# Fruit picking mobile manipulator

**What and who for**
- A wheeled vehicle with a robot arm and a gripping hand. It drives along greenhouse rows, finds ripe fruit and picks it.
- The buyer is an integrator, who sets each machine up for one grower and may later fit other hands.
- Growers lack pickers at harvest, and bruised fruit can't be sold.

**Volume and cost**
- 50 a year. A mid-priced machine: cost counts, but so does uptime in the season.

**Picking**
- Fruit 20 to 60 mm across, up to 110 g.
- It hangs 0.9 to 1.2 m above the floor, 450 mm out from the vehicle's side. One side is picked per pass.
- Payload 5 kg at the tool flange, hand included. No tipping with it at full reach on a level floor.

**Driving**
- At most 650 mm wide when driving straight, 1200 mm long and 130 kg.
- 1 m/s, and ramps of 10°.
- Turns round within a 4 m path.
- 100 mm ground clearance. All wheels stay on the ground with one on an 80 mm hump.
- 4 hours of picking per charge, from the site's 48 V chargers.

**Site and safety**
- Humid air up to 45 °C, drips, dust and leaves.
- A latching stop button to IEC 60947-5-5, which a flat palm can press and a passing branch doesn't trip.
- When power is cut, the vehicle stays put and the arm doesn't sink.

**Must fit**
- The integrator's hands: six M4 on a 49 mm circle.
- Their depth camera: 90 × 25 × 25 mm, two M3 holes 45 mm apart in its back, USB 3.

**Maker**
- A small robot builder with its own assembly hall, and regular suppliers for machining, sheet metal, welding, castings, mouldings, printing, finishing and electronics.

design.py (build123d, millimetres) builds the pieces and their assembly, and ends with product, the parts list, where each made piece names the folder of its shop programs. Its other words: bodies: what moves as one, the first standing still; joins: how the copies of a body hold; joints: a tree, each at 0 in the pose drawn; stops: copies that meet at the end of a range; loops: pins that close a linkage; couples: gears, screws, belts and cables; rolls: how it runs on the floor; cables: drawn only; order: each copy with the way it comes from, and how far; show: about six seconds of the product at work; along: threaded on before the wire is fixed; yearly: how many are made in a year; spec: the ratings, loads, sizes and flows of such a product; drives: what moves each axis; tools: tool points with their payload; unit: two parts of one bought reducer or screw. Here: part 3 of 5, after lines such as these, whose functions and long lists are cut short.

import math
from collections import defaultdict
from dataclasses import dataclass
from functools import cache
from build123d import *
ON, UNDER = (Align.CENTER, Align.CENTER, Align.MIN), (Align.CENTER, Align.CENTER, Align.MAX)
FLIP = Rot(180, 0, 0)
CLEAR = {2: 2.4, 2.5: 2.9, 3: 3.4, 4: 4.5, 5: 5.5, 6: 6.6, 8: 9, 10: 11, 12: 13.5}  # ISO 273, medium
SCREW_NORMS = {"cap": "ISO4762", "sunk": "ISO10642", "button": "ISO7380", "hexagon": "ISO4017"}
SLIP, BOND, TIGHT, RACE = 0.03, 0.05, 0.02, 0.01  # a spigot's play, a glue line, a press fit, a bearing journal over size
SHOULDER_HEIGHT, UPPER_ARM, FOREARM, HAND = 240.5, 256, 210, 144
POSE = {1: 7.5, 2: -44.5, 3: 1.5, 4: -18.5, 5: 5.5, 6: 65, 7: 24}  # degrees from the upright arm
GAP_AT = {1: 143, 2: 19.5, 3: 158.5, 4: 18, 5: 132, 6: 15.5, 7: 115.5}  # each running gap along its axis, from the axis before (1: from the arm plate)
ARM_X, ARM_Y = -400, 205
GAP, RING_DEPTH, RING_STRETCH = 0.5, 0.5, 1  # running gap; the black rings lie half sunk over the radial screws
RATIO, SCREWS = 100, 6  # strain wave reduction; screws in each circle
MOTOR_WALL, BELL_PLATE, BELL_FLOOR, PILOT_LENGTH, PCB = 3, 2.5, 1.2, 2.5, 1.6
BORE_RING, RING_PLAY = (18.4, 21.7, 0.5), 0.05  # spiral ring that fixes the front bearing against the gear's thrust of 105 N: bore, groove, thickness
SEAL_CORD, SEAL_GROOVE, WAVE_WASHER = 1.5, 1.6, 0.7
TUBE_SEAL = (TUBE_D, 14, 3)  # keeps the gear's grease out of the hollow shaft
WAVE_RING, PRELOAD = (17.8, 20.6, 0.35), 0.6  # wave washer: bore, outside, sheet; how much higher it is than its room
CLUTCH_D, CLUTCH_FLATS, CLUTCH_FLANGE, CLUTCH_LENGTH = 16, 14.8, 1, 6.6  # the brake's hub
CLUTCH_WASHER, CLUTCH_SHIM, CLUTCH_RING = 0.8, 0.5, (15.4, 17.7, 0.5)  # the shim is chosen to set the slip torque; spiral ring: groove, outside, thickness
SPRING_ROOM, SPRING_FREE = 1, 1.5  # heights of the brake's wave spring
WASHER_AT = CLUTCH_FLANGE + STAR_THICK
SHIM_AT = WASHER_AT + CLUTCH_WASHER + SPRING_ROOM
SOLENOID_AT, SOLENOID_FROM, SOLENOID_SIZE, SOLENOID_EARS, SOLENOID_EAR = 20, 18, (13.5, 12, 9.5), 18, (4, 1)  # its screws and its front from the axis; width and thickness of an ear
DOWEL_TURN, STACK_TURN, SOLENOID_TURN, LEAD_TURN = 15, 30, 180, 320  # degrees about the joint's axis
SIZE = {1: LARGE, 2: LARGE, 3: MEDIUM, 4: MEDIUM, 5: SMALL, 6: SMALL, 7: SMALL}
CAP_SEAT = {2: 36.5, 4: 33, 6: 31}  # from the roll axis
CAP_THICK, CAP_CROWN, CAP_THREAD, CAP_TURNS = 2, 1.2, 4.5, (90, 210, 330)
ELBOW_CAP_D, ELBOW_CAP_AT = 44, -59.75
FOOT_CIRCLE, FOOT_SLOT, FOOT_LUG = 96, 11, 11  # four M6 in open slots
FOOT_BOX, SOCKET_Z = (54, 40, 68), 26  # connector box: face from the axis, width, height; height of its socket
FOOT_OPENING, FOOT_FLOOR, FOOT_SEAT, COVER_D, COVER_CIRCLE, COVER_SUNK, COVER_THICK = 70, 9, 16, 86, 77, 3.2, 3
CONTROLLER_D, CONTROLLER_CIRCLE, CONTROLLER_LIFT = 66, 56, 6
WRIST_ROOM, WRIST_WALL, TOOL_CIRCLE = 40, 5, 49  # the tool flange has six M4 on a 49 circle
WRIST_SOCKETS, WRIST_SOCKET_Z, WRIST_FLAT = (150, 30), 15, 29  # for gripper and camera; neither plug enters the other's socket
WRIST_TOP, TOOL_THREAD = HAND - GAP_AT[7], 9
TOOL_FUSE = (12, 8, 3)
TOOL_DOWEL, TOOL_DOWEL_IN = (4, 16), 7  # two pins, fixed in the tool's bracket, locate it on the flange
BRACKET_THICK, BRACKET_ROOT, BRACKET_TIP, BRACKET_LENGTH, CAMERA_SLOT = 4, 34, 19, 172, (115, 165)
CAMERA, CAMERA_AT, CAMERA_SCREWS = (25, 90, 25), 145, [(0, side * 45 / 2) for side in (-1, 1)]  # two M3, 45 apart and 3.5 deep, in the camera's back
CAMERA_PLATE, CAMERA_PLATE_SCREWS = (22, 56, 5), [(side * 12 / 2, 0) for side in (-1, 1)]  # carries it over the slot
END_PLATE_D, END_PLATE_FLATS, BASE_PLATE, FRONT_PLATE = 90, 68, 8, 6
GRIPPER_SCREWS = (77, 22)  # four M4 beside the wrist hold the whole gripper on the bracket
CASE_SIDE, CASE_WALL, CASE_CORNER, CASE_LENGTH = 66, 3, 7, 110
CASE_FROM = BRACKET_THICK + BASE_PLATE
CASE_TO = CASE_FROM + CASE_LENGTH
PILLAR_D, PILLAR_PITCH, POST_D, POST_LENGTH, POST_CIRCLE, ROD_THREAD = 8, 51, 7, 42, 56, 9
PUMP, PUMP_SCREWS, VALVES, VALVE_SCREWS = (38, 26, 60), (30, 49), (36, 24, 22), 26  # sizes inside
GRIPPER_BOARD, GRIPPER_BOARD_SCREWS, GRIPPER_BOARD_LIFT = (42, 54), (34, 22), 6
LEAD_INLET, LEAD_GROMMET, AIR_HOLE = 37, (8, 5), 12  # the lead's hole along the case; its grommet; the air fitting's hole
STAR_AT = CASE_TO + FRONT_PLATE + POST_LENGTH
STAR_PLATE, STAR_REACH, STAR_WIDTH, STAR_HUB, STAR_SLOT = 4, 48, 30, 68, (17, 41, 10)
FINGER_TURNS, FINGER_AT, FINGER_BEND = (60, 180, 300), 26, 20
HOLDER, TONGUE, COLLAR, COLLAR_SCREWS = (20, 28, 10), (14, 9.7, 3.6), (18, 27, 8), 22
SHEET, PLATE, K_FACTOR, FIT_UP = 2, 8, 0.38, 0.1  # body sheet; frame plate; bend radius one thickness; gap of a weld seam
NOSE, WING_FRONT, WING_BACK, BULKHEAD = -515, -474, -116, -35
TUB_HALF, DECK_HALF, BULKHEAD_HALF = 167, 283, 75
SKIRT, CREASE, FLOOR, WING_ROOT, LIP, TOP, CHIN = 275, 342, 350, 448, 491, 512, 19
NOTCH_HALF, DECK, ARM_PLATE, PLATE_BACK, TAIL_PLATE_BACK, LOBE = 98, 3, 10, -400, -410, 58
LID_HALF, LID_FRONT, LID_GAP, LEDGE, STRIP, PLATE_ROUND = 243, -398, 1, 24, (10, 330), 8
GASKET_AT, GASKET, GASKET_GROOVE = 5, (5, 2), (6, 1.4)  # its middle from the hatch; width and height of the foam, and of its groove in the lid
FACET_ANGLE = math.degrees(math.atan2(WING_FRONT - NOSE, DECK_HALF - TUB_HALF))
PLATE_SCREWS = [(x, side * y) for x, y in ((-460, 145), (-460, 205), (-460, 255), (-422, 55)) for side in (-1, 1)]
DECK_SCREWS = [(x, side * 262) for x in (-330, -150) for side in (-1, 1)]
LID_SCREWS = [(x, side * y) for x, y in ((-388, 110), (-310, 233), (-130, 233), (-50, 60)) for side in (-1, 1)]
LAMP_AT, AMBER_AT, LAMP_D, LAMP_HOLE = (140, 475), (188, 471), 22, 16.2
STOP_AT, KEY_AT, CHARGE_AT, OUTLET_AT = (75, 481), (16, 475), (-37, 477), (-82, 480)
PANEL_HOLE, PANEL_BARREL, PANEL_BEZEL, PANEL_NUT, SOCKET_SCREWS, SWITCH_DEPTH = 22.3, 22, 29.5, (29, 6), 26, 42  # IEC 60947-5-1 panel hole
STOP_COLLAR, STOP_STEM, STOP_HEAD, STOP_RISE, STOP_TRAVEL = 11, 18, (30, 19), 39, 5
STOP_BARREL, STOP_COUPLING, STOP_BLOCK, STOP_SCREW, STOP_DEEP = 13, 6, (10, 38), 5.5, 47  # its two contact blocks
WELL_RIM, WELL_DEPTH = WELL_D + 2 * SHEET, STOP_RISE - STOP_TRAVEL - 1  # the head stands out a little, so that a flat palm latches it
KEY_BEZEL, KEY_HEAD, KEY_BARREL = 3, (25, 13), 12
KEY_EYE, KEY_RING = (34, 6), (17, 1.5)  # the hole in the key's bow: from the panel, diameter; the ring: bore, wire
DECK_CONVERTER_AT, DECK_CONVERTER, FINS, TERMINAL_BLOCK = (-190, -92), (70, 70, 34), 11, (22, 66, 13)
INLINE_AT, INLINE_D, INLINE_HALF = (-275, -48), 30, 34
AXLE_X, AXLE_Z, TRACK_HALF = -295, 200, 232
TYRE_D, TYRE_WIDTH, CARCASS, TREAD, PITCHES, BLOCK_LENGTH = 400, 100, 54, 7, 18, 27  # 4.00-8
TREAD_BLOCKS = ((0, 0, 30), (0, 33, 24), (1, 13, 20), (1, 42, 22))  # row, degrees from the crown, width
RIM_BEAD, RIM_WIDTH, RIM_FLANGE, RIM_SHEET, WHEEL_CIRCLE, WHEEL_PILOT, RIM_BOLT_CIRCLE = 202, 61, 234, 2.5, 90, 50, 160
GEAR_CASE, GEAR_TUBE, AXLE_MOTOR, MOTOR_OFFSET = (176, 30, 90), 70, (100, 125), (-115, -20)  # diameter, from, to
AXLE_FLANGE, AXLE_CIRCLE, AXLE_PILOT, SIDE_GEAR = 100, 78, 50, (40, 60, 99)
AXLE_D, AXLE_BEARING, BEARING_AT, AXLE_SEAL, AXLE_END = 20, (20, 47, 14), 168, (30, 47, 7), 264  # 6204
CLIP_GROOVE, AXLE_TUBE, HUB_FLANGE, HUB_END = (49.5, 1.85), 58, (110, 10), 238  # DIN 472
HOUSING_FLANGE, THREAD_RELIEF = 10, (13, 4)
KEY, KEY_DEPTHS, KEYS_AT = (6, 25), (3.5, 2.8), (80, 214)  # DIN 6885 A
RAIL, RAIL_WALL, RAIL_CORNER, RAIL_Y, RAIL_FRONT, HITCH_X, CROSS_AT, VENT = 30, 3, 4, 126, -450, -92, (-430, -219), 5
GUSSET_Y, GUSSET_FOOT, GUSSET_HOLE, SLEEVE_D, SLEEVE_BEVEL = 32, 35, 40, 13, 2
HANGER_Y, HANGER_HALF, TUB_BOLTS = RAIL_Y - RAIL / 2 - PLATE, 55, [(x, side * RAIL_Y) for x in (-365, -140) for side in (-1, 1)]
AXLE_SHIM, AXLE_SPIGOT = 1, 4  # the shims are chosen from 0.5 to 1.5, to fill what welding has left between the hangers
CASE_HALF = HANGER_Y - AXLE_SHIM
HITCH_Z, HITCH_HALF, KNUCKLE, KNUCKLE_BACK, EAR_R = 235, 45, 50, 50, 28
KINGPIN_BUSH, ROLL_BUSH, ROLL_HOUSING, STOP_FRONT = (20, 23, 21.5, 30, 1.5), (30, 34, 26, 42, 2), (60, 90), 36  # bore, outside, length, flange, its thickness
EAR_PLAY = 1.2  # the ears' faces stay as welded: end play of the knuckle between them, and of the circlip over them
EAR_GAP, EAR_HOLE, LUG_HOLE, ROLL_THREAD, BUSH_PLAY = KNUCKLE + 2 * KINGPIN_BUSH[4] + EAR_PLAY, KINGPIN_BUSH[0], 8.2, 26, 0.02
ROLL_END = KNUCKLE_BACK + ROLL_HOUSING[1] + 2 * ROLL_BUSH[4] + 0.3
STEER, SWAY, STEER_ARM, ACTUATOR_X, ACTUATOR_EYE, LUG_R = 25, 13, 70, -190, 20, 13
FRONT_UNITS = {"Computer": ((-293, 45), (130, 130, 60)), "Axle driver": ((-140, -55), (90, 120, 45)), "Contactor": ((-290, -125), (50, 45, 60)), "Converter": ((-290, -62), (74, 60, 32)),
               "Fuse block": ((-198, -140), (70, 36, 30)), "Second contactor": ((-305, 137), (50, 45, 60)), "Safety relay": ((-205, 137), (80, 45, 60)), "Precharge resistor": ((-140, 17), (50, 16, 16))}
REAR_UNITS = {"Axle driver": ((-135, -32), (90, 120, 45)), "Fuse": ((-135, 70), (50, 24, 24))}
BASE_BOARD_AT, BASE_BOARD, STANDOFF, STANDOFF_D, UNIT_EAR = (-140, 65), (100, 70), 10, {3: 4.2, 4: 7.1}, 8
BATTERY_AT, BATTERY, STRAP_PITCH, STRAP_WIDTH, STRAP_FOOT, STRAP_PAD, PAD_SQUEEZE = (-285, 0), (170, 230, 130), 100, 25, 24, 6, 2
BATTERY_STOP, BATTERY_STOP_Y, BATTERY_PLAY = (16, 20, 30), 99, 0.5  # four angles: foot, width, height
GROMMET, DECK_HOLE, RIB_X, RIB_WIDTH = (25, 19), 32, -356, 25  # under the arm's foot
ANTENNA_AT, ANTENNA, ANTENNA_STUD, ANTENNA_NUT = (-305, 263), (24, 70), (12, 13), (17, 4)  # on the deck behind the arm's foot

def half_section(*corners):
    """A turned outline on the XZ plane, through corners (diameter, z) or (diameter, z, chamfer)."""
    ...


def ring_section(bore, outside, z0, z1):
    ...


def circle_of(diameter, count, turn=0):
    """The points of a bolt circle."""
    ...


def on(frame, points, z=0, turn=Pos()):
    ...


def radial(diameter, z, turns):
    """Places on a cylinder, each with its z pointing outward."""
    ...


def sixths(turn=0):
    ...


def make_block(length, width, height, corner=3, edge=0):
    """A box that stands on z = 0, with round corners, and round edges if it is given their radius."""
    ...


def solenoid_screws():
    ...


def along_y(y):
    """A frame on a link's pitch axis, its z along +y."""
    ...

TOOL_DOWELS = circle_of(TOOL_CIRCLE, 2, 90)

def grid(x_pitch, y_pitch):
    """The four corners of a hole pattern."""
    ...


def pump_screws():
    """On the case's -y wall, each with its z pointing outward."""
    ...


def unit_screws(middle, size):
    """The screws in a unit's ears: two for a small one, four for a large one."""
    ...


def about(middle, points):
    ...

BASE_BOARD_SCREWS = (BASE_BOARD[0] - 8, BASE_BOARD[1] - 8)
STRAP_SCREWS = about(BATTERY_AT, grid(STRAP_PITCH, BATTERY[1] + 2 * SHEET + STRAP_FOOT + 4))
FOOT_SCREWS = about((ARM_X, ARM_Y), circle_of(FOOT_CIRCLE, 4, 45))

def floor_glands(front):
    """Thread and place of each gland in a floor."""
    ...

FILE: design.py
@cache
def make_actuator_body():
    """Its rear eye stands on the origin; the motor lies beside the tube."""
    with BuildPart() as body:
        Cylinder(ACTUATOR_EYE / 2, ACTUATOR_EYE)
        Box(LUG_R + 4, ACTUATOR_EYE, ACTUATOR_EYE, align=(Align.MIN, Align.CENTER, Align.CENTER))
        with BuildSketch(Plane.YZ.offset(LUG_R + 4)):
            with Locations((-18, 0)):
                SlotOverall(76, 40)
        extrude(amount=26)
        with BuildSketch(Plane.YZ.offset(LUG_R + 30)):
            with Locations((-37, 0)):
                Circle(18)
        extrude(amount=70)
        with BuildSketch(Plane.YZ.offset(LUG_R + 30)):
            RectangleRounded(30, 30, 8)
            Circle(ACTUATOR_EYE / 2 + 0.05, mode=Mode.SUBTRACT)
        extrude(amount=-ACTUATOR_X - 2 * LUG_R - 30 - 38)
        Hole(8.1 / 2)
    return body.part


@cache
def make_actuator_rod():
    with BuildPart() as rod:
        with Locations((ACTUATOR_EYE / 2, 0, 0)):
            Cylinder(ACTUATOR_EYE / 2, 120, rotation=(0, 90, 0), align=UNDER)
        Hole(8.1 / 2)
    return rod.part


# ================================================================ carrier: axles and wheels; z is the distance from the middle plane
def key_outline():
    with BuildSketch() as outline:
        SlotOverall(KEY[1], KEY[0])
    return outline.sketch


def key_seats():
    """Each with its z pointing outward from the floor of the keyway."""
    return [at for z in KEYS_AT for at in radial(AXLE_D - 2 * KEY_DEPTHS[0], z, [0])]


@cache
def make_key():
    with BuildPart() as key:
        extrude(key_outline(), KEY[0])
    return key.part

@cache
def make_half_shaft():
    fit, journal, shoulder, inner, bearing = AXLE_D - SLIP, AXLE_D + RACE, AXLE_D + 5, SIDE_GEAR[1] + 2, BEARING_AT + AXLE_BEARING[2]
    relief = HUB_END - THREAD_RELIEF[1]
    with BuildPart() as shaft:
        revolve(half_section((0, inner), (fit, inner, 1), (fit, SIDE_GEAR[2] + 1), (shoulder, SIDE_GEAR[2] + 1, 0.5), (shoulder, BEARING_AT, 0.5), (journal, BEARING_AT), (journal, bearing),
                             (fit, bearing + 1), (fit, relief, 0.5), (THREAD_RELIEF[0], relief), (THREAD_RELIEF[0], HUB_END), (16, HUB_END), (16, AXLE_END, 1.5), (0, AXLE_END)), Axis.Z)
        with Locations(*key_seats()):
            add(make_key(), mode=Mode.SUBTRACT)
    return shaft.part


@cache
def make_axle_housing():
    seat, face, groove = AXLE_BEARING[1], HANGER_Y + PLATE, BEARING_AT + AXLE_BEARING[2]
    spigot, end = CASE_HALF - AXLE_SPIGOT, groove + 4 + AXLE_SEAL[2]
    with BuildPart() as housing:
        revolve(half_section((seat - 6, spigot), (AXLE_PILOT - SLIP, spigot, 0.5), (AXLE_PILOT - SLIP, face), (AXLE_FLANGE, face, 0.5), (AXLE_FLANGE, face + HOUSING_FLANGE, 0.5),
                             (AXLE_TUBE, face + HOUSING_FLANGE), (AXLE_TUBE, end, 1), (seat, end, 0.5), (seat, groove + CLIP_GROOVE[1]), (CLIP_GROOVE[0], groove + CLIP_GROOVE[1]),
                             (CLIP_GROOVE[0], groove), (seat, groove), (seat, BEARING_AT), (seat - 6, BEARING_AT)), Axis.Z)
        with PolarLocations(AXLE_CIRCLE / 2, 4, 45):
            Hole(CLEAR[8] / 2)
    return housing.part


def keyed_bore():
    with BuildSketch() as bore:
        Circle(AXLE_D / 2)
        Rectangle(AXLE_D / 2 + KEY_DEPTHS[1], KEY[0] + 0.02, align=(Align.MIN, Align.CENTER))
    return bore.sketch


@cache
def make_hub():
    """Its neck runs in the seal and clamps the bearing's inner ring."""
    nose, face, neck = BEARING_AT + AXLE_BEARING[2], TRACK_HALF - RIM_SHEET, AXLE_SEAL[0]
    with BuildPart() as hub:
        revolve(half_section((0, nose), (neck - 3, nose), (neck, nose + 3), (neck, nose + 14), (40, nose + 14, 1), (40, face - HUB_FLANGE[1]), (HUB_FLANGE[0], face - HUB_FLANGE[1], 0.5),
                             (HUB_FLANGE[0], face, 0.5), (WHEEL_PILOT - 0.1, face), (WHEEL_PILOT - 0.1, HUB_END, 1), (0, HUB_END)), Axis.Z)
        extrude(keyed_bore(), HUB_END, mode=Mode.SUBTRACT)
        with Locations((0, 0, face)), PolarLocations(WHEEL_CIRCLE / 2, 4):
            Hole(10 / 2)
    return hub.part


# Bought for the axles.
@cache
def make_axle_gear_case():
    """Differential, reduction and motor with its brake; z is the axle, and the motor lies toward the nose."""
    big, near, far = GEAR_CASE
    with BuildPart() as case:
        revolve(half_section((0, -CASE_HALF), (AXLE_FLANGE, -CASE_HALF), (AXLE_FLANGE, 13 - CASE_HALF), (GEAR_TUBE, 13 - CASE_HALF), (GEAR_TUBE, near - 25), (big - 50, near), (big, near, 10),
                             (big, far - 8, 10), (AXLE_FLANGE, far), (AXLE_FLANGE, CASE_HALF), (0, CASE_HALF)), Axis.Z)
        with Locations((*MOTOR_OFFSET, near + 4)):
            Cylinder(AXLE_MOTOR[0] / 2 + 6, far - near - 16, align=ON)
            Cylinder(AXLE_MOTOR[0] / 2, AXLE_MOTOR[1], align=UNDER)
        with Locations(Pos(), FLIP), Locations((0, 0, CASE_HALF)):
            Cylinder(AXLE_PILOT / 2, AXLE_SPIGOT + 1, align=UNDER, mode=Mode.SUBTRACT)
            Cylinder(SIDE_GEAR[0] / 2 + 0.05, CASE_HALF - SIDE_GEAR[1], align=UNDER, mode=Mode.SUBTRACT)
            with PolarLocations(AXLE_CIRCLE / 2, 4, 45):
                Cylinder(8 / 2, 13, align=UNDER, mode=Mode.SUBTRACT)
    return case.part


@cache
def make_side_gear():
    with BuildPart() as gear:
        revolve(ring_section(0, *SIDE_GEAR), Axis.Z)
        extrude(keyed_bore(), HUB_END, mode=Mode.SUBTRACT)
    return gear.part


@cache
def make_tyre():
    """A round carcass with rows of blocks: a hexagon between two side blocks, then two oblongs between two shoulder blocks."""
    # The tyre is hollow and has a tube
    bead, flange, centre, r = RIM_BEAD / 2, RIM_FLANGE / 2 + 0.5, TYRE_D / 2 - TREAD - CARCASS, CARCASS
    shoulder = (centre + r * math.cos(math.radians(60)), r * math.sin(math.radians(60)))
    with BuildPart() as pitch:
        for row, tilt, width in TREAD_BLOCKS:
            for side in (-1, 1) if tilt else (1,):
                at = Rot(0, 0, row * 180 / PITCHES) * Pos(centre, 0, 0) * Rot(0, 90 - side * tilt, 0) * Pos(0, 0, r + TREAD - 1.1)
                with BuildSketch(Plane(at)):
                    Rectangle(width, BLOCK_LENGTH - tilt / 12) if tilt else RegularPolygon(width / 2, 6)
                extrude(amount=-TREAD - 3, taper=-8)
    with BuildPart() as tyre:
        with BuildSketch(Plane.XZ):
            with BuildLine() as half:
                Polyline((bead, 0), (bead, RIM_WIDTH / 2), (flange, RIM_WIDTH / 2), (flange + 2, RIM_WIDTH / 2 + 6))
                ThreePointArc((flange + 2, RIM_WIDTH / 2 + 6), (flange + 28, TYRE_WIDTH / 2), shoulder)
                mirror(half.line, Plane.XZ)
                ThreePointArc(shoulder, (centre + r, 0), (shoulder[0], -shoulder[1]))
            make_face()
        revolve(axis=Axis.Z)
        with PolarLocations(0, PITCHES, 90 / PITCHES):
            add(pitch.part)
    return tyre.part


VALVE_AT = Rot(0, 0, 20) * Pos(RIM_BEAD / 2 - RIM_SHEET / 2, 0, 21) * Rot(0, -75, 0)


@cache
def make_wheel_rim():
    # Two pressed halves, bolted back to back, are drawn as one
    bead, half, t = RIM_BEAD, RIM_WIDTH / 2, RIM_SHEET
    dish = [(bead, half), (RIM_FLANGE, half), (RIM_FLANGE, half + t, 1), (bead - 2 * t, half + t, 2), (bead - 2 * t, 14), (bead - 16, t), (WHEEL_PILOT, t)]
    with BuildPart() as rim:
        revolve(half_section(*dish, *[(c[0], -c[1], *c[2:]) for c in reversed(dish)]), Axis.Z)
        with BuildSketch():
            with PolarLocations(WHEEL_CIRCLE / 2, 4):
                Circle(CLEAR[10] / 2)
            with PolarLocations(bead / 3, 4, 45):
                Ellipse(12, 20)
            with PolarLocations(RIM_BOLT_CIRCLE / 2, 4):
                Circle(CLEAR[8] / 2)
        extrude(amount=t, both=True, mode=Mode.SUBTRACT)
        with Locations(VALVE_AT):
            Cylinder(10 / 2, 12, mode=Mode.SUBTRACT)
    return rim.part


@cache
def make_valve():
    with BuildPart() as valve:
        revolve(half_section((0, -1), (10, -1), (10, 4), (7.7, 6), (7.7, 22), (9.5, 22), (9.5, 32, 1), (0, 32)), Axis.Z)
    return valve.part


# ================================================================ carrier: bought electrics; panel parts seat on z = 0 and face +z
@cache
def make_unit(size, fins=0):
    """A boxed unit with two ears to screw it down."""
    length, width, height = size
    with BuildPart() as unit:
        add(make_block(length + 4 * UNIT_EAR - 4, width - 8 * (width > 30), 3))
        add(make_block(*size))
        if fins:
            with Locations((0, 0, 5)):
                with GridLocations(length / (fins + 1), width, fins, 2):
                    Box(length / (fins + 1) / 2, 16, height, align=ON, mode=Mode.SUBTRACT)
                with GridLocations(length, width / (fins + 1), 2, fins - 4):
                    Box(16, width / (fins + 1) / 2, height, align=ON, mode=Mode.SUBTRACT)
        with Locations(*unit_screws((0, 0), size)):
            Hole(CLEAR[4] / 2)
    return unit.part


@cache
def make_stud(d, length):
    """A self-clinching stud; its head lies flush in the sheet."""
    with BuildPart() as stud:
        revolve(half_section((0, 0), (d, 0), (d, length, d / 10), (0, length)), Axis.Z)
    return stud.part


@cache
def make_terminal_block():
    width, length, height = TERMINAL_BLOCK
    with BuildPart() as block:
        add(make_block(width, length, height, edge=1))
        with Locations((0, 0, height)), GridLocations(1, length / 5, 1, 5):
            Box(width - 4, length / 5 - 3, height / 2, align=UNDER, mode=Mode.SUBTRACT)
            Cylinder(2.5, height / 2, align=UNDER)
    return block.part


@cache
def make_inline_half(d, length):
    with BuildPart() as half:
        revolve(half_section((0, 0), (d - 2, 0), (d - 2, length / 2), (d - 4, length / 2 + 2), (d / 2, length), (0, length)), Axis.Z)
        with BuildSketch():
            RegularPolygon(d / 2, 12, major_radius=False, rotation=15)  # grip
        extrude(amount=length / 2 - 2)
    return half.part


@cache
def make_lamp(dome):
    with BuildPart() as lamp:
        revolve(half_section((0, -30), (12, -30), (12, -16), (16, -16), (16, 0), (LAMP_D, 0), (LAMP_D, 2.5, 1), (0, 2.5)), Axis.Z)
        if dome:
            with Locations((0, 0, 2.5)):
                Sphere(LAMP_D / 2 - 1.5, arc_size1=0, align=ON)
    return lamp.part


@cache
def make_key_switch():
    """The head, threaded barrel and contacts of a one-piece 22 mm control. The head seats on a bright bezel."""
    d, height = KEY_HEAD
    with BuildPart() as body:
        revolve(half_section((0, -SWITCH_DEPTH), (19, -SWITCH_DEPTH, 1), (19, -16), (PANEL_BARREL, -16), (PANEL_BARREL, KEY_BEZEL), (d, KEY_BEZEL), (d, height, 1.2),
                             (KEY_BARREL + 0.2, height), (KEY_BARREL + 0.2, 2), (0, 2)), Axis.Z)
    return body.part


@cache
def make_key_bezel():
    with BuildPart() as bezel:
        revolve(half_section((PANEL_HOLE, 0), (PANEL_BEZEL, 0), (PANEL_BEZEL, KEY_BEZEL, 1), (PANEL_HOLE, KEY_BEZEL)), Axis.Z)
    return bezel.part


@cache
def make_stop_button():
    floor = STOP_COLLAR - STOP_TRAVEL - 1
    with BuildPart() as body:
        revolve(half_section((0, -STOP_BARREL), (PANEL_BARREL, -STOP_BARREL), (PANEL_BARREL, 0), (PANEL_BEZEL, 0), (PANEL_BEZEL, STOP_COLLAR, 1.2), (STOP_STEM + 0.3, STOP_COLLAR),
                             (STOP_STEM + 0.3, floor), (0, floor)), Axis.Z)
    return body.part


@cache
def make_mushroom():
    d, height = STOP_HEAD
    with BuildPart() as head:
        with Locations((0, 0, STOP_RISE)):
            Cylinder(d / 2, height, align=UNDER)
        fillet(head.edges().group_by(Axis.Z)[-1], height / 2)
        fillet(head.edges().group_by(Axis.Z)[0], 1.5)
        with Locations((0, 0, STOP_COLLAR - 0.8)):
            Cylinder(STOP_STEM / 2, STOP_RISE - STOP_COLLAR - 2, align=ON)
    return head.part


@cache
def make_stop_nut():
    d, height = PANEL_NUT
    with BuildPart() as nut:
        with Locations((0, 0, -SHEET)):
            Cylinder(d / 2, height, align=UNDER)
            with PolarLocations(d / 2, 12):
                Cylinder(0.05 * d, height, align=UNDER, mode=Mode.SUBTRACT)
        Hole(PANEL_BARREL / 2)
    return nut.part


@cache
def make_stop_contacts():
    """A coupling that clips on the button's barrel, with a block for each channel."""
    width, length = STOP_BLOCK
    with BuildPart() as contacts:
        with Locations((0, 0, -STOP_BARREL - STOP_COUPLING)):
            add(make_block(PANEL_BEZEL, PANEL_BEZEL, STOP_COUPLING, corner=2))
        with Locations((0, 0, -STOP_DEEP)):
            with GridLocations(width, 0, 2, 1):
                Box(width - 0.3, length, STOP_DEEP - STOP_BARREL - STOP_COUPLING, align=ON)
            with GridLocations(width, length, 2, 2), Locations((0, 0, 8)):
                Box(4.5, 12, 4.5, mode=Mode.SUBTRACT)  # the wire goes in at the block's end
            with GridLocations(width, length - 10, 2, 2):
                Cylinder(STOP_SCREW / 2 + 0.5, 6, mode=Mode.SUBTRACT)
                with Locations((0, 0, 2.2)):
                    Cylinder(STOP_SCREW / 2, 2.4)
                with Locations((0, 0, 1)):
                    Box(STOP_SCREW, 1, 1.6, mode=Mode.SUBTRACT)
    return contacts.part


@cache
def make_antenna():
    """A stub on a hollow stud; its foot has a gasket, and seats on z = 0."""
    (d, height), (stud, length) = ANTENNA, ANTENNA_STUD
    with BuildPart() as antenna:
        revolve(half_section((0, -length), (stud, -length, 0.5), (stud, 0), (d, 0), (d, height / 7), (d - 5, height / 4), (d - 8, height, 3), (0, height)), Axis.Z)
    return antenna.part


@cache
def make_key_lock():
    """The lock barrel with its key."""
    with BuildPart() as lock:
        revolve(half_section((0, 2), (KEY_BARREL, 2), (KEY_BARREL, KEY_HEAD[1] + 0.5, 0.4), (0, KEY_HEAD[1] + 0.5)), Axis.Z)
        with BuildSketch(Plane.YZ):
            with Locations((0, 16)):
                Rectangle(8, 14)
            with Locations((0, 30)):
                RectangleRounded(22, 20, 8)
            with Locations((0, KEY_EYE[0])):
                Circle(KEY_EYE[1] / 2, mode=Mode.SUBTRACT)
        extrude(amount=1, both=True)
    return lock.part


@cache
def make_flange_socket():
    """Mounted from behind; its mouth lies flush with the panel."""
    with BuildPart() as socket:
        with Locations((0, 0, -SHEET - 5)):
            add(make_block(SOCKET_SCREWS + 8, SOCKET_SCREWS + 8, 5))
            with Locations(*grid(SOCKET_SCREWS, SOCKET_SCREWS)):
                Hole(3 / 2)
        Cylinder(22 / 2, 30, align=UNDER)
        Cylinder(18 / 2, 14, align=UNDER, mode=Mode.SUBTRACT)
    return socket.part


@cache
def make_angled_plug():
    """Its cable leaves toward +x."""
    with BuildPart() as plug:
        with BuildSketch(Plane.XZ):
            Polygon((-13, 2), (17, 2), (17, 8), (34, 14), (34, 26), (12, 30), (-13, 24), align=None)
        extrude(amount=10, both=True)
        fillet(plug.edges().filter_by(Axis.Y), 2)
        with Locations((2, 12, 14)):
            Box(24, 4, 18)  # latch
        with Locations((0, 0, 2)):
            Cylinder(18 / 2, 15, align=UNDER)
    return plug.part


# ================================================================ layout: where each copy stands, what it moves with, and the order of assembly
PLACES, BODIES, JOINS, GROUPS, SCREW_SIZES = defaultdict(list), defaultdict(list, front=[]), [], [], {}
HALF = {"front": Pos(), "rear": Rot(0, 0, 180)}
ALONG_X, ACROSS, UPRIGHT = Rot(0, 90, 0), Rot(90, 0, 0), Rot(0, 90, 0) * Rot(0, 0, 90)
DECK_TOP, FLOOR_TOP = TOP + DECK, FLOOR + SHEET
ARM = Pos(ARM_X, ARM_Y, DECK_TOP + ARM_PLATE)

# Each link's frame lies on its pitch axis. A joint's fixed frame and its turned one lie in its running gap.
LINK, FIXED, TURNED, MOVER = {0: ARM}, {}, {}, {0: "front"}
for k, length in {1: SHOULDER_HEIGHT, 2: 0, 3: UPPER_ARM, 4: 0, 5: FOREARM, 6: 0, 7: HAND}.items():
    turn = POSE[k] + 180 * (k in (5, 7))
    FIXED[k] = LINK[k - 1] * (Pos(0, 0, GAP_AT[k]) if k % 2 else along_y(GAP_AT[k]))
    TURNED[k], MOVER[k] = FIXED[k] * Rot(0, 0, turn), f"link {k}"
    LINK[k] = LINK[k - 1] * (Rot(0, 0, turn) * Pos(0, 0, length) if k % 2 else Rot(0, turn, 0))
TOOL, HOLDING = LINK[7], MOVER[7]
NTH = {k: f"{s.tag}-{list(SIZE.values())[:k].count(s)}" for k, s in SIZE.items()}  # the copy of its frame size that each joint has


def point(frame, *at):
    return [round(v, 4) for v in (frame * Pos(*at or (0, 0, 0))).position]


def heading(frame, x=0, y=0, z=1):
    return [round(v, 7) for v in ((frame * Pos(x, y, z)).position - frame.position).normalized()]


def place(name, body, *locations):
    """Notes copies of a piece, and gives their names."""
    copies = [f"{name}-{len(PLACES[name]) + i + 1}" for i in range(len(locations))]
    PLACES[name] += locations
    BODIES[body] += copies
    return copies


def put(copies, frame, travel):
    """A step of the order: the copies come along the frame's z, from behind if the travel is negative."""
    return {"put": copies, "from": heading(frame, z=math.copysign(1, travel)), "travel": abs(travel)}


def fit(name, body, at, travel, **joins):
    """Places one copy, joins it to others, and gives its step."""
    copies = place(name, body, at)
    JOINS.extend([*copies, other, kind] for kind, others in joins.items() for other in others)
    return put(copies, at, travel)


def then(step, *moves):
    """A step whose way in has further straight moves, from the place outward."""
    return {"put": step["put"], "path": [[v * step["travel"] for v in step["from"]], *map(list, moves)]}


def last(name):
    return [f"{name}-{len(PLACES[name])}"]


def each(name, body, locations, travel, **joins):
    """Copies that come each along its own z: in one step where they all lie the same way."""
    steps = [fit(name, body, at, travel, **joins) for at in locations]
    if all(step["from"] == steps[0]["from"] for step in steps):
        return [{**steps[0], "put": [copy for step in steps for copy in step["put"]]}]
    return steps


def screws(kind, d, length, body, locations, travel=0):
    name = f"{kind.capitalize()} screw M{d}x{length}"
    SCREW_SIZES[name] = f"{SCREW_NORMS[kind]} M{d}x{length}"
    return each(name, body, locations, travel or length + d + 2)


def dowels(d, length, body, locations, into):
    """Pins that are set into a piece with retaining compound, their ends at the locations. It cures with the mating piece on, so that they stand in line."""
    return each(f"Dowel {d:g}x{length}", body, [at * Pos(0, 0, -length) for at in locations], length + 2, glue=into)


def group(name, *steps):
    """Builds steps aside, and gives the name to put them in by."""
    GROUPS.append({"group": name, "steps": [step for entry in steps for step in (entry if isinstance(entry, list) else [entry])]})
    return [f"@{name}"]


def bearing(name, inner_body, outer_body, at):
    return place(f"{name} inner ring", inner_body, at) + place(f"{name} outer ring", outer_body, at)


def black_ring(s, body, at):
    return {"put": place(f"Black ring {s.tag}", body, at), "in_place": "opened"}  # it stays whole, and is stretched over the link


def clutch_frame(k):
    return FIXED[k] * Pos(0, 0, SIZE[k].tail - CLUTCH_LENGTH)


def clutch(k, shaft):
    """The brake star on its hub, under washer and spring."""
    at, rotor = clutch_frame(k), f"rotor {k}"
    hub = place("Brake hub", rotor, at)
    JOINS.append([*hub, *shaft, "press"])
    return group(
        f"clutch {k}", {"put": hub},
        fit("Brake star", f"star {k}", at * Pos(0, 0, CLUTCH_FLANGE), 10),
        fit("Brake washer", rotor, at * Pos(0, 0, WASHER_AT), 10),
        fit(f"Brake spring {SIZE[k].tag}", rotor, at * Pos(0, 0, SHIM_AT - (SPRING_ROOM + SPRING_FREE) / 2), 10),
        fit("Brake shim", rotor, at * Pos(0, 0, SHIM_AT), 10),
        fit("Brake retaining ring", rotor, at * Pos(0, 0, SHIM_AT + CLUTCH_SHIM), 10, snap=hub),
    )


def motor(k):
    """What is pressed onto the shaft goes on while its other end stands on the anvil, so that no bearing takes the force."""
    s, at, fixed, rotor = SIZE[k], FIXED[k], MOVER[k - 1], f"rotor {k}"
    tag, solenoid = s.tag, solenoid_frame(k)
    shaft, housing, cam = place(f"Rotor shaft {tag}", rotor, at), place(f"Motor housing {tag}", fixed, at), place(f"Wave generator {tag}", rotor, at)
    stator = place(f"Stator {tag}", fixed, at) + place(f"Winding {tag}", fixed, at)
    front, rear = (bearing("Rotor bearing", rotor, fixed, at * Pos(0, 0, z)) for z in (s.front_bearing, s.rear_bearing))
    JOINS.extend([[stator[0], *housing, "glue"], *[[copies[0], *shaft, "press"] for copies in (front, rear, cam)]])
    spindle = group(f"rotor {k}", {"put": shaft}, fit(f"Magnet rotor {tag}", rotor, at, -45, glue=shaft), put(rear, at, -25))
    bell = [{"put": place(f"End bell {tag}", fixed, at)}, fit("Wave washer", fixed, at * Pos(0, 0, s.rear_bearing - WAVE_WASHER - PRELOAD / 2), 10)]
    if s.brake:
        bell += [
            put(place("Brake solenoid", fixed, solenoid) + place("Brake pin", f"brake {k}", solenoid), solenoid * ALONG_X, 25),
            screws("cap", 2, 4, fixed, on(at, solenoid_screws(), s.back - SOLENOID_EAR[1], FLIP)),
        ]
    return group(
        f"motor {k}", {"put": housing},
        put(front, at, -35),
        fit("Bearing retaining ring", fixed, at * Pos(0, 0, s.front_bearing - BORE_RING[2]), -35, snap=housing),
        put(stator, at, -35),
        put(spindle, at, -55),
        put(group(f"end bell {k}", *bell), at, -25),
        [put(clutch(k, shaft), at, -15)] if s.brake else [],
        fit("Rotor magnet ring", rotor, at * Pos(0, 0, s.magnets), -8, press=shaft),
        put(group(f"wave generator {k}", {"put": cam}, fit("Tube seal", rotor, at * Pos(0, 0, s.cam_front - TUBE_SEAL[2]), 5, press=cam)), at, 12),
    )


def cartridge(k):
    """One joint: output bearing, flange and strain wave gear, then the motor with its brake, the cable tube and the board."""
    s, at, out, fixed, moving = SIZE[k], FIXED[k], TURNED[k], MOVER[k - 1], MOVER[k]
    tag, tube = s.tag, place(f"Cable tube {s.tag}", moving, out)
    JOINS.append([*tube, f"Output flange {NTH[k]}", "press"])
    return group(
        f"joint {k}",
        {"put": place(f"Bearing housing {tag}", fixed, at)},
        put(bearing(f"Output bearing {tag}", moving, fixed, at * Pos(0, 0, s.ring_back)), at, 15),
        fit(f"Clamp ring {tag}", fixed, at, 5),
        screws("sunk", s.screw, s.length, fixed, on(at, s.clamp_screws)),
        fit(f"Output seal {tag}", fixed, at * Pos(0, 0, SEAL_CORD / 2 - SEAL_GROOVE), 5),
        fit(f"Output flange {tag}", moving, out, 20),
        fit(f"Ring nut {tag}", moving, out, -15),
        dowels(*s.dowel, fixed, on(at, s.stack_dowels, s.split - s.dowel[1] / 2, FLIP), last(f"Bearing housing {tag}")),
        fit(f"Grip shim {tag}", moving, out, -20),
        fit(f"Flexspline {tag}", moving, out, -25),
        screws("cap", *s.hub_screw, moving, on(out, s.hub_screws, s.cup_floor, FLIP), 25),
        fit(f"Circular spline {tag}", fixed, at, -15),
        put(motor(k), at, -20),
        screws("cap", *s.bolt, fixed, on(at, s.stack_screws, s.back, FLIP)),
        put(group(f"cable tube {k}", {"put": tube}, fit("Output magnet ring", moving, out * Pos(0, 0, s.magnets), -5, glue=tube)), at, -85),
        each(f"Board spacer {s.spacer}", fixed, on(at, s.board_screws, s.back, FLIP), 12),
        fit(f"Driver board {tag}", fixed, at * Pos(0, 0, s.board) * FLIP, 10),
        screws("cap", 2, s.spacer + 10, fixed, on(at, s.board_screws, s.board - PCB, FLIP)),
    )


def solenoid_frame(k):
    return FIXED[k] * Rot(0, 0, SOLENOID_TURN) * Pos(SOLENOID_AT, 0, SIZE[k].back) * FLIP


FOOT_SOCKET = ARM * radial(2 * FOOT_BOX[0], SOCKET_Z, [0])[0]
WRIST_PLUGS = [TURNED[7] * at for at in radial(2 * WRIST_FLAT, WRIST_SOCKET_Z, WRIST_SOCKETS)]
WRIST_FUSE = TURNED[7] * Rot(0, 0, WRIST_SOCKETS[0]) * Pos(0, 0, WRIST_TOP - WRIST_WALL - TOOL_FUSE[2])
CONTROLLER = ARM * Pos(0, 0, COVER_SUNK + CONTROLLER_LIFT + 2)


def seated(k, copies):
    """A cartridge slides into its link, and the lead on its board is drawn out through the link's neck."""
    s, fixed = SIZE[k], MOVER[k - 1]
    return [
        put(copies, FIXED[k], s.depth + 10),
        screws("sunk", s.screw, s.length, fixed, [FIXED[k] * at for at in radial(s.skin - 2 * RING_DEPTH, s.row, sixths())]),
        black_ring(s, fixed, FIXED[k] * Pos(0, 0, s.row)),
    ]


def module(k, cartridges):
    """A roll joint with the link on its flange and the pitch joint in that link. Each board is plugged while it is still in the open."""
    s, moving = SIZE[k], MOVER[k]
    if k == 7:
        steps = [
            {"put": place("Wrist end", moving, TURNED[k])},
            fit("Wrist socket", moving, WRIST_PLUGS[0], 15),
            fit("Camera socket", moving, WRIST_PLUGS[1], 15),
            fit("Tool fuse", moving, WRIST_FUSE, -30, glue=["Wrist end-1"]),
        ]
    else:
        steps = [{"put": place(f"Link {k}", moving, LINK[k])}, *seated(k + 1, cartridges[k + 1])]
    if k == 3:
        steps += [fit("Elbow oval", moving, LINK[k], 35, glue=["Link 3-1"]), fit("Elbow cap", moving, LINK[k] * along_y(ELBOW_CAP_AT) * FLIP, 10, glue=["Link 3-1"])]
    return group(
        f"module {k}", *steps,
        put(cartridges[k], FIXED[k], -15),
        screws("sunk", s.screw, s.length, moving, [TURNED[k] * at for at in radial(s.skin - 2 * RING_DEPTH, s.out_row, sixths(STACK_TURN))]),
        black_ring(s, moving, TURNED[k] * Pos(0, 0, s.out_row)),
    )


def arm():
    """From the foot outward: four modules, and between them three head links. Under each black cap the leads of two modules are plugged together."""
    spots = circle_of(CONTROLLER_CIRCLE, 4, 45)
    cover = group(
        "foot cover",
        {"put": place("Foot cover", "front", ARM * Pos(0, 0, COVER_SUNK - COVER_THICK))},
        fit("Foot grommet", "front", ARM * Pos(0, 0, COVER_SUNK), 10),
        each("Spacer M3x8", "front", on(ARM, spots, COVER_SUNK), 10),
        fit("Controller board", "front", CONTROLLER, 10),
        screws("cap", 3, 12, "front", on(CONTROLLER, spots, PCB)),
    )
    cartridges = {k: cartridge(k) for k in SIZE}
    steps = [
        {"put": place("Foot", "front", ARM)},
        fit("Foot socket", "front", FOOT_SOCKET, 15),
        put(place("Foot oval", "front", ARM), ARM * Rot(0, 90, 0), -25),
        *seated(1, module(1, cartridges)),
    ]
    JOINS.append(["Foot oval-1", "Foot-1", "glue"])
    for k in CAP_SEAT:
        s, moving, cap = SIZE[k], MOVER[k], TURNED[k] * Pos(0, 0, CAP_SEAT[k] - GAP_AT[k])
        steps += [
            dowels(*s.pin, moving, on(TURNED[k], s.head_dowels, s.face + s.pin[1] / 2), [f"Output flange {NTH[k]}"]),
            put(place(f"Link {k}", moving, LINK[k]), TURNED[k], 80),
            screws("cap", s.screw, s.length, moving, on(TURNED[k], circle_of(s.out_circle, SCREWS), s.face + s.grip)),
            *seated(k + 1, module(k + 1, cartridges)),
            fit(f"Black cap {s.tag}", moving, cap, 10),
            screws("sunk", 2, 6, moving, on(cap, [circle_of(s.out_circle, 1, a)[0] for a in CAP_TURNS], CAP_THICK)),
        ]
    return group(
        "arm", *steps,
        put(cover, ARM, -30),
        screws("sunk", 3, 8, "front", on(ARM, circle_of(COVER_CIRCLE, 4), COVER_SUNK - COVER_THICK, FLIP)),
    )


CASE = TOOL * Pos(0, 0, CASE_FROM)
GRIPPER_PCB = CASE * Pos(0, 0, GRIPPER_BOARD_LIFT)
FINGERS = [TOOL * Rot(0, 0, a) * Pos(FINGER_AT, 0, STAR_AT + STAR_PLATE) for a in FINGER_TURNS]


def tool():
    """The bracket goes on the flange. The gripper is built aside: base plate, case with the pump, front plate with the valves, and the fingers on their star."""
    body, front, pillars, posts = HOLDING, TOOL * Pos(0, 0, CASE_TO), grid(PILLAR_PITCH, PILLAR_PITCH), circle_of(POST_CIRCLE, 3)
    eye = TOOL * Pos(CAMERA_AT, 0, BRACKET_THICK + CAMERA_PLATE[2])
    camera = group(
        "camera",
        {"put": place("Camera", body, eye) + place("Camera glass", body, eye)},
        fit("Camera plate", body, eye * Pos(0, 0, -CAMERA_PLATE[2]), -10),
        screws("sunk", 3, 8, body, on(eye, CAMERA_SCREWS, -CAMERA_PLATE[2], FLIP)),
    )
    bracket = group(
        "bracket",
        {"put": place("Camera bracket", body, TOOL)},
        dowels(*TOOL_DOWEL, body, on(TOOL, TOOL_DOWELS, TOOL_DOWEL[1] - TOOL_DOWEL_IN), ["Camera bracket-1"]),
        put(camera, eye, 10),
        screws("button", 4, 8, body, on(eye, CAMERA_PLATE_SCREWS, -CAMERA_PLATE[2] - BRACKET_THICK, FLIP)),
    )
    case = group(
        "case",
        {"put": place("Gripper case", body, CASE)},
        fit("Air pump", body, CASE * Pos(0, CASE_WALL - CASE_SIDE / 2, CASE_LENGTH / 2), 100),
        screws("sunk", 3, 8, body, [CASE * at for at in pump_screws()]),
        fit("Lead grommet", body, CASE * radial(CASE_SIDE, LEAD_INLET, [180])[0], 10),
    )
    valves = group(
        "front plate",
        {"put": place("Front plate", body, front)},
        each("Post", body, on(front, posts, FRONT_PLATE), 10),
        screws("sunk", 4, 12, body, on(front, posts, 0, FLIP)),
        fit("Valve block", body, front, -10),
        screws("cap", 3, 12, body, on(front, [(0, y * VALVE_SCREWS / 2) for y in (-1, 1)], FRONT_PLATE)),
        fit("Branch fitting", body, front, 20),
    )
    hand = [{"put": place("Star plate", body, TOOL * Pos(0, 0, STAR_AT))}]
    for i, at in enumerate(FINGERS):
        root = at * Pos(0, 0, HOLDER[2])
        finger = group(
            f"finger {i + 1}",
            {"put": place("Finger collar", body, root)},
            fit("Finger", f"finger {i + 1}", root, 15),
            fit("Finger holder", body, at, -10),
            screws("cap", 2, 12, body, on(at, [(0, y * COLLAR_SCREWS / 2) for y in (-1, 1)], 3, FLIP)),
        )
        washer = at * Pos(0, 0, -STAR_PLATE) * FLIP
        hand += [put(finger, at, 10), fit("Wide washer M5", body, washer, 5), fit("Air fitting", body, washer * Pos(0, 0, 1.2), 12)]
    gripper = group(
        "gripper",
        {"put": place("Base plate", body, TOOL * Pos(0, 0, BRACKET_THICK))},
        each("Pillar", body, on(CASE, pillars), 10),
        screws("sunk", 4, 16, body, on(TOOL, pillars, BRACKET_THICK, FLIP)),
        each("Spacer M3x6", body, on(CASE, grid(*GRIPPER_BOARD_SCREWS)), 10),
        fit("Gripper board", body, GRIPPER_PCB, CASE_LENGTH),
        screws("cap", 3, 12, body, on(GRIPPER_PCB, grid(*GRIPPER_BOARD_SCREWS), PCB)),
        put(case, TOOL, CASE_LENGTH + 5),
        put(valves, TOOL, 30),
        screws("button", 4, 12, body, on(front, pillars, FRONT_PLATE)),
        put(group("hand", *hand), TOOL, 30),
        screws("button", 4, 12, body, on(TOOL, posts, STAR_AT + STAR_PLATE)),
    )
    return [
        put(bracket, TOOL, 25),
        *screws("sunk", 4, 12, body, on(TOOL, circle_of(TOOL_CIRCLE, SCREWS), BRACKET_THICK)),
        put(gripper, TOOL, 40),
        *[then(*screws("button", 4, 12, body, on(TOOL, [(x, y)], 0, FLIP)), [400 * v for v in heading(TOOL, y=y, z=0)]) for x, y in grid(*GRIPPER_SCREWS)],
        fit("Wrist plug", body, WRIST_PLUGS[0], 10),
        fit("Camera plug", body, WRIST_PLUGS[1], 10),
    ]


HITCH = Pos(0, 0, HITCH_Z)
LUG_HEIGHTS = (ACTUATOR_EYE / 2 + 0.3, -ACTUATOR_EYE / 2 - 0.3 - PLATE)
ACTUATOR_PINS = (HITCH * Pos(ACTUATOR_X, -STEER_ARM, 0), HITCH * Pos(0, -STEER_ARM, 0))

def frame(body):
    """Two rails with their cross members, axle hangers, hitch plate and gussets, welded in a jig."""
    half, middle, front = HALF[body], FLOOR - RAIL / 2, body == "front"
    rails = place("Rail", body, *[half * Pos(RAIL_FRONT, y, middle) for y in (-RAIL_Y, RAIL_Y)])
    crosses = place("Cross member", body, *[half * Pos(x, RAIL / 2 - RAIL_Y, middle) * Rot(0, 0, 90) for x in CROSS_AT])
    JOINS.extend([cross, rail, "weld"] for cross in crosses for rail in rails)
    steps = [{"put": rails[:1]}, put(crosses, half * ACROSS, -20), put(rails[1:], half * ACROSS, -20)]
    for rail, side in zip(rails, (-RAIL_Y, RAIL_Y)):  # welded in the chamfers, and ground flush
        steps += each("Rail sleeve", body, on(half, [(x, y) for x, y in TUB_BOLTS if y == side], FLOOR - RAIL), RAIL + 5, weld=[rail])
    for rail, y, way in zip(rails, (-HANGER_Y, HANGER_Y + PLATE), (-1, 1)):
        steps.append(fit("Axle hanger", body, half * Pos(AXLE_X, y, AXLE_Z) * ACROSS, 15 * way, weld=[rail]))
    steps.append(fit(f"{body.capitalize()} hitch plate", body, half * Pos(HITCH_X - PLATE, 0, HITCH_Z) * UPRIGHT, 20, weld=rails))
    if front:
        steps += each("Hitch ear", body, [HITCH * Pos(0, 0, z) for z in (EAR_GAP / 2, -EAR_GAP / 2 - PLATE)], 10, weld=["Front hitch plate-1"])
        steps.append(fit("Actuator post", body, Pos(CROSS_AT[1], -STEER_ARM, FLOOR - RAIL) * ALONG_X, 20, weld=crosses[1:]))
        lugs = place("Post lug", body, *[ACTUATOR_PINS[0] * Pos(0, 0, z) for z in LUG_HEIGHTS])
        JOINS.extend([lug, "Actuator post-1", "weld"] for lug in lugs)
        steps.append(put(lugs, ALONG_X, 20))
    else:
        housing = HITCH * ALONG_X * Pos(0, 0, KNUCKLE_BACK + ROLL_BUSH[4])
        steps += [
            fit("Roll housing", body, housing, -60, weld=["Rear hitch plate-1"]),
            *each("Sway stop", body, [HITCH * turn * Pos(STOP_FRONT, 0, ROLL_HOUSING[0] / 2) for turn in (Pos(), FLIP)], 10, weld=["Rear hitch plate-1", "Roll housing-1"]),
        ]
    for y, way in ((-GUSSET_Y, 1), (GUSSET_Y + PLATE, -1)):
        steps.append(fit("Gusset", body, half * Pos(0, y, 0) * ACROSS, 10 * way, weld=crosses[1:] + last(f"{body.capitalize()} hitch plate")))
    if not front:
        steps += each("Roll bush", body, [housing * FLIP, housing * Pos(0, 0, ROLL_HOUSING[1])], 30, press=["Roll housing-1"])
    return group(f"{body} frame", *steps)


WHEELS = {f"{body} {side} wheel": (body, HALF[body] * Pos(AXLE_X, 0, AXLE_Z) * Rot(90 * way * (1 if body == "front" else -1), 0, 0)) for body in HALF for side, way in (("left", 1), ("right", -1))}


def axle(body):
    """The gear unit between the hangers, with a shim at each end; from each side a housing with its bearing, shaft and hub, then the wheel."""
    unit = HALF[body] * Pos(AXLE_X, 0, AXLE_Z) * Rot(-90, 0, 0)
    sides = {wheel: at for wheel, (owner, at) in WHEELS.items() if owner == body}
    steps = [put(place("Axle gear unit", body, unit) + [copy for wheel, at in sides.items() for copy in place("Side gear", wheel, at)], Pos(), -200)]
    for wheel, at in sides.items():
        groove, keys = BEARING_AT + AXLE_BEARING[2], [at * seat for seat in key_seats()]
        housing, rings = place("Axle housing", body, at), bearing("Axle bearing", wheel, body, at * Pos(0, 0, BEARING_AT))
        half_axle = group(
            f"{wheel} axle", {"put": housing}, put(rings, at, 30),
            fit("Bearing circlip", body, at * Pos(0, 0, groove), 15, snap=housing),
            fit("Axle seal", body, at * Pos(0, 0, groove + 4), 12, press=housing),
            fit("Half shaft", wheel, at, -175, press=rings[:1]),
            each("Key", wheel, keys, 10),
        )
        disc = at * Pos(0, 0, TRACK_HALF)
        tyred = group(
            wheel, {"put": place("Tyre", wheel, disc) + place("Wheel rim", wheel, disc)},
            fit("Valve", wheel, disc * VALVE_AT, 40, press=last("Wheel rim")),  # it belongs to the tube
            screws("hexagon", 8, 16, wheel, on(disc, circle_of(RIM_BOLT_CIRCLE, 4), -RIM_SHEET, FLIP), 70),
            each("Nut M8", wheel, on(disc, circle_of(RIM_BOLT_CIRCLE, 4), RIM_SHEET), 70),
        )
        steps += [
            put(place("Axle shim", body, at * Pos(0, 0, CASE_HALF)), Pos(), -140),
            put(half_axle, at, 60),
            *screws("cap", 8, 30, body, on(at, circle_of(AXLE_CIRCLE, 4, 45), HANGER_Y + PLATE + HOUSING_FLANGE), 200),
            fit("Hub", wheel, at, 90),
            fit("Washer M16", wheel, at * Pos(0, 0, HUB_END), 30),
            fit("Lock nut M16", wheel, at * Pos(0, 0, HUB_END + 3), 30),
            put(tyred, at, 110),
            *screws("hexagon", 10, 16, wheel, on(disc, circle_of(WHEEL_CIRCLE, 4), RIM_SHEET), 80),
        ]
    return steps


def hitch():
    """The knuckle rolls in the rear frame and yaws between the front frame's ears."""
    along = HITCH * ALONG_X
    knuckle = place("Knuckle", "knuckle", along)
    lugs = place("Steering lug", "knuckle", *[ACTUATOR_PINS[1] * Pos(0, 0, z) * Rot(0, 0, -90) for z in LUG_HEIGHTS])
    JOINS.extend([lug, *knuckle, "weld"] for lug in lugs)
    welded = group(
        "knuckle", {"put": knuckle}, put(lugs, ACROSS, 20),
        each("Kingpin bush", "knuckle", [HITCH * turn * Pos(0, 0, KNUCKLE / 2) for turn in (Pos(), FLIP)], 25, press=knuckle),
    )
    rear = [
        put(welded, along, -110),
        fit("Wide washer M12", "knuckle", along * Pos(0, 0, ROLL_END), 10),
        *screws("hexagon", 12, 25, "knuckle", [along * Pos(0, 0, ROLL_END + 3)]),
    ]
    pin = HITCH * Pos(0, 0, -EAR_GAP / 2 - PLATE) * FLIP
    front = [
        fit("Kingpin", "front", pin, 80, press=["Hitch ear-2"]),
        fit("Kingpin circlip", "front", HITCH * Pos(0, 0, EAR_GAP / 2 + PLATE + EAR_PLAY + RING_PLAY), 10, snap=["Kingpin-1"]),
    ]
    return rear, front


def steering():
    """The actuator, pinned between the front frame's post and the knuckle."""
    steps = [put(place("Steering actuator", "actuator", ACTUATOR_PINS[0]) + place("Actuator rod", "actuator rod", ACTUATOR_PINS[1]), ACROSS, 160)]
    for body, at in zip(("front", "knuckle"), ACTUATOR_PINS):
        steps += screws("cap", 8, 50, body, [at * Pos(0, 0, LUG_HEIGHTS[1]) * FLIP])
        steps.append(then(fit("Lock nut M8", body, at * Pos(0, 0, LUG_HEIGHTS[0] + PLATE), 15), (0, -50, 0), (0, 0, -180)))
    return steps


def on_nose(y, z):
    """A place on the outside of the nose or its facets; x points to -y."""
    turn = math.copysign(FACET_ANGLE, -y) * (abs(y) > TUB_HALF)
    return Pos(NOSE + max(0, abs(y) - TUB_HALF) * math.tan(math.radians(FACET_ANGLE)), y, z) * Rot(0, 0, turn) * Rot(0, -90, 0) * Rot(0, 0, -90)


STOP_SEAT = on_nose(*STOP_AT) * Pos(0, 0, -WELL_DEPTH)
STOP_BUTTONS = {"stop button": ("front", STOP_SEAT), "tail stop button": ("rear", HALF["rear"] * STOP_SEAT)}
LAMPS = {colour: [on_nose(side * y, z) for side in (-1, 1)] for colour, (y, z) in (("White", LAMP_AT), ("Amber", AMBER_AT))}


def tub(body):
    """Floor and rim take their clinch fasteners; then the sheets are welded up, and the coated tub takes its glands."""
    half, front, which = HALF[body], body == "front", body.capitalize()
    floor, rim = place(f"{which} floor", body, half * Pos(0, 0, FLOOR)), place(f"{which} rim", body, half * Pos(0, 0, TOP - SHEET))
    nuts = [at for unit in (FRONT_UNITS if front else REAR_UNITS).values() for at in unit_screws(*unit)]
    name, spots = ("Standoff M3x10", about(BASE_BOARD_AT, grid(*BASE_BOARD_SCREWS))) if front else ("Stud M6x16", STRAP_SCREWS)
    steps = [{"put": floor}, each("Standoff M4x10", body, on(half, nuts, FLOOR), -15, press=floor), each(name, body, on(half, spots, FLOOR), -20, press=floor)]
    top = group(
        f"{body} rim", {"put": rim},
        each("Clinch nut M4", body, on(half, DECK_SCREWS + LID_SCREWS, TOP - SHEET, FLIP), 5, press=rim),
        each("Clinch nut M6", body, on(half, PLATE_SCREWS + FOOT_SCREWS * front, TOP - SHEET, FLIP), 5, press=rim),
    )
    steps += [
        fit("Right side", body, half * Pos(0, TUB_HALF, 0) * ACROSS, -20, weld=floor + rim),
        fit("Left side", body, half * Rot(0, 0, 180) * Pos(0, TUB_HALF, 0) * ACROSS, -20, weld=floor + rim),
    ]
    walls = floor + rim + last("Right side") + last("Left side")
    steps += [
        fit("Nose" if front else "Tail", body, half * Pos(NOSE, 0, 0) * UPRIGHT, -60, weld=walls),
        fit("Bulkhead", body, half * Rot(0, 0, 180) * Pos(-BULKHEAD, 0, 0) * UPRIGHT, -100, weld=walls),
    ]
    steps.append(fit("Stop well", body, half * on_nose(*STOP_AT) * FLIP, 20, weld=last("Nose" if front else "Tail")))
    if front:
        steps.append(put(place("Arm rib", body, Pos(RIB_X, 0, 0) * UPRIGHT), half, TOP - FLOOR + 10))
        JOINS.extend(["Arm rib-1", sheet, "weld"] for sheet in floor + rim + last("Right side"))
    else:
        ends = [half * Pos(*BATTERY_AT, FLOOR_TOP) * Rot(0, 0, turn) for turn in (0, 180)]
        steps += each("Battery stop", body, [end * Pos(-BATTERY[0] / 2 - BATTERY_PLAY, side * BATTERY_STOP_Y, 0) for end in ends for side in (-1, 1)], TOP - FLOOR, weld=floor)
    steps.append(put(top, half, 20))
    for d, (x, y) in floor_glands(front):
        inward = point(half, math.copysign(60, AXLE_X - x), 0, 0)
        steps += [fit(f"Gland M{d}", body, half * Pos(x, y, FLOOR) * FLIP, 100), then(fit(f"Gland nut M{d}", body, half * Pos(x, y, FLOOR_TOP), 40), inward, (0, 0, 140))]
    if front:
        steps.append(fit("Grommet", body, Pos(ARM_X, ARM_Y, TOP), 20))
    return group(f"{body} tub", *steps)


def through_hatch(name, at, travel, body="front", **joins):
    """A piece behind the nose or the tail: it comes down through the hatch and outward under the rim, clear of the arm's rib."""
    aside, inward = [(0, -RAIL_Y / 2, 0)] * (at.position.Y > RAIL_Y), math.copysign(1, -at.position.X)
    return then(fit(name, body, at, travel, **joins), (70 * inward, 0, 0), *aside, (150 * inward, 0, 0), (0, 0, 120))


def controls():
    """Lamps, stop button, key switch and the two sockets of the front panel, and the tail's stop button."""
    steps = []
    for colour, places in LAMPS.items():
        steps += each(f"{colour} lamp", "front", places, 35) + [through_hatch("Lamp nut", at * FLIP * Pos(0, 0, SHEET), 32) for at in places]
    key = on_nose(*KEY_AT)
    for name, (body, at) in STOP_BUTTONS.items():
        steps += [
            put(place("Stop button", body, at) + place("Mushroom", name, at), at, 90),
            through_hatch("Stop button nut", at, -20, body),
            through_hatch("Stop contacts", at, -10, body),
        ]
    steps += [
        put(place("Key switch", "front", key) + place("Key bezel", "front", key) + place("Key lock", "key", key), key, 90),
        through_hatch("Key switch nut", key * FLIP * Pos(0, 0, SHEET), SWITCH_DEPTH + 5),
    ]
    for name, at in (("Charging socket", on_nose(*CHARGE_AT)), ("Outlet", on_nose(*OUTLET_AT))):
        steps += [through_hatch(name, at, -10), *screws("button", 3, 6, "front", on(at, grid(SOCKET_SCREWS, SOCKET_SCREWS)))]
    ring = place("Key ring", "key", key * Pos(0, 0.1 - (KEY_EYE[1] + KEY_RING[0]) / 2, KEY_EYE[0]))
    JOINS.append([*ring, "Key lock-1", "linked"])
    return [*steps, {"put": ring, "in_place": "opened"}]


SHELF = FLOOR + STANDOFF
BASE_PCB = Pos(*BASE_BOARD_AT, SHELF)


def battery_strap(i, at):
    strap = place("Battery strap", "rear", at * Pos(0, 0, STRAP_PAD - PAD_SQUEEZE))
    return group(f"strap {i}", {"put": strap}, fit("Strap pad", "rear", at, -140, glue=strap))


def electrics(body):
    """What stands on the floor of a tub."""
    half, steps = HALF[body], []
    for name, unit in (FRONT_UNITS if body == "front" else REAR_UNITS).items():
        steps += [fit(name, body, half * Pos(*unit[0], SHELF), 200), *screws("cap", 4, 10, body, on(half, unit_screws(*unit), SHELF + 3), 200)]
    if body == "front":
        steps += [fit("Base board", body, BASE_PCB, 200), *screws("cap", 3, 8, body, on(BASE_PCB, grid(*BASE_BOARD_SCREWS), PCB), 200)]
    else:
        top, straps = FLOOR_TOP + BATTERY[2], [(BATTERY_AT[0] + x * STRAP_PITCH / 2, BATTERY_AT[1]) for x in (-1, 1)]
        steps += [
            fit("Battery", body, half * Pos(*BATTERY_AT, FLOOR_TOP), 170),
            *[put(battery_strap(i, at), half, 170) for i, at in enumerate(on(half, straps, top), 1)],
            *each("Lock nut M6", body, on(half, STRAP_SCREWS, FLOOR_TOP + SHEET), 200),
        ]
    return steps


def mount(body, shell):
    """A tub, bolted onto its frame."""
    half = HALF[body]
    return [put(shell, half, 120), *screws("cap", 8, 45, body, on(half, TUB_BOLTS, FLOOR_TOP), 220), *each("Lock nut M8", body, on(half, TUB_BOLTS, FLOOR - RAIL, FLIP), 200)]


def antenna():
    """Its stud passes deck and rim; the nut comes through the hatch and under the rim."""
    nut = fit("Antenna nut", "front", Pos(*ANTENNA_AT, TOP - SHEET) * FLIP, ANTENNA_STUD[1] - 2)
    return [fit("Antenna", "front", Pos(*ANTENNA_AT, DECK_TOP), 20), then(nut, (0, -100, 0), (0, 0, 60))]


def decks(body):
    half, which = HALF[body], body.capitalize()
    lid = [{"put": place(f"{which} lid", body, half * Pos(0, 0, TOP))}, fit(f"{which} gasket", body, half * Pos(0, 0, TOP + GASKET_GROOVE[1] - GASKET[1]), -10, glue=[f"{which} lid-1"])]
    if body == "front":
        spots, top = unit_screws(DECK_CONVERTER_AT, DECK_CONVERTER), Pos(*DECK_CONVERTER_AT, DECK_TOP + DECK_CONVERTER[2])
        lid += [
            each("Clinch nut M4", body, on(half, spots, TOP, FLIP), 5, press=["Front lid-1"]),
            fit("Deck converter", body, Pos(*DECK_CONVERTER_AT, DECK_TOP), 10),
            screws("cap", 4, 10, body, on(half, spots, DECK_TOP + 3)),
            each("Terminal block", body, [top * at for at in TERMINAL_BLOCKS], 10, glue=["Deck converter-1"]),
        ]
    return [
        fit(f"{which} deck", body, half * Pos(0, 0, TOP), 10),
        *screws("sunk", 4, 8, body, on(half, DECK_SCREWS, DECK_TOP)),
        *(antenna() if body == "front" else []),
        put(group(f"{body} lid", *lid), half, 20),
        *screws("sunk", 4, 8, body, on(half, LID_SCREWS, DECK_TOP)),
        fit("Arm plate" if body == "front" else "Tail plate", body, half * Pos(0, 0, DECK_TOP), 20),
        *screws("sunk", 6, 20, body, on(half, PLATE_SCREWS, DECK_TOP + ARM_PLATE)),
    ]


TERMINAL_BLOCKS = (Pos(-20, 24, 0), Pos(0, -23, 0) * Rot(0, 0, 90))
INLINE = Pos(*INLINE_AT, DECK_TOP + INLINE_D / 2) * Rot(0, 0, 20) * ALONG_X


def whole():
    front_frame, rear_frame = frame("front"), frame("rear")
    knuckle, kingpin = hitch()
    steps = [{"put": front_frame}, put(group("rear chassis", {"put": rear_frame}, knuckle), ALONG_X, 80), *kingpin]
    for body in HALF:
        steps += mount(body, tub(body))
    steps += steering() + axle("front") + axle("rear") + controls()
    for body in HALF:
        steps += electrics(body) + decks(body)
    inline = place("Inline socket", "front", INLINE) + place("Inline plug", "front", INLINE * FLIP)
    JOINS.extend([half, "Front lid-1", "rests"] for half in inline)
    return [
        *steps,
        fit("Buffer strip", "rear", Pos(-TAIL_PLATE_BACK - STRIP[0] / 2, 0, DECK_TOP), 10, glue=["Tail plate-1"]),
        put(arm(), ARM, 20),
        *[then(*screws("cap", 6, 30, "front", on(ARM, [(x, y)], FOOT_LUG), 32), (12 * x, 12 * y, 0)) for x, y in circle_of(FOOT_CIRCLE, 4, 45)],
        *tool(),
        fit("Foot plug", "front", FOOT_SOCKET, 15),
        fit("Outlet plug", "front", on_nose(*OUTLET_AT), 20),
        put(inline, Pos(), 20),
    ]


STEPS = whole()


# ================================================================ cables
UP, DOWN, AHEAD, ASTERN, LEFT, RIGHT = (0, 0, 1), (0, 0, -1), (-1, 0, 0), (1, 0, 0), (0, -1, 0), (0, 1, 0)
PLUS, MINUS, CAN = 2.8, 0.9, -1  # the harness's three strands, side by side
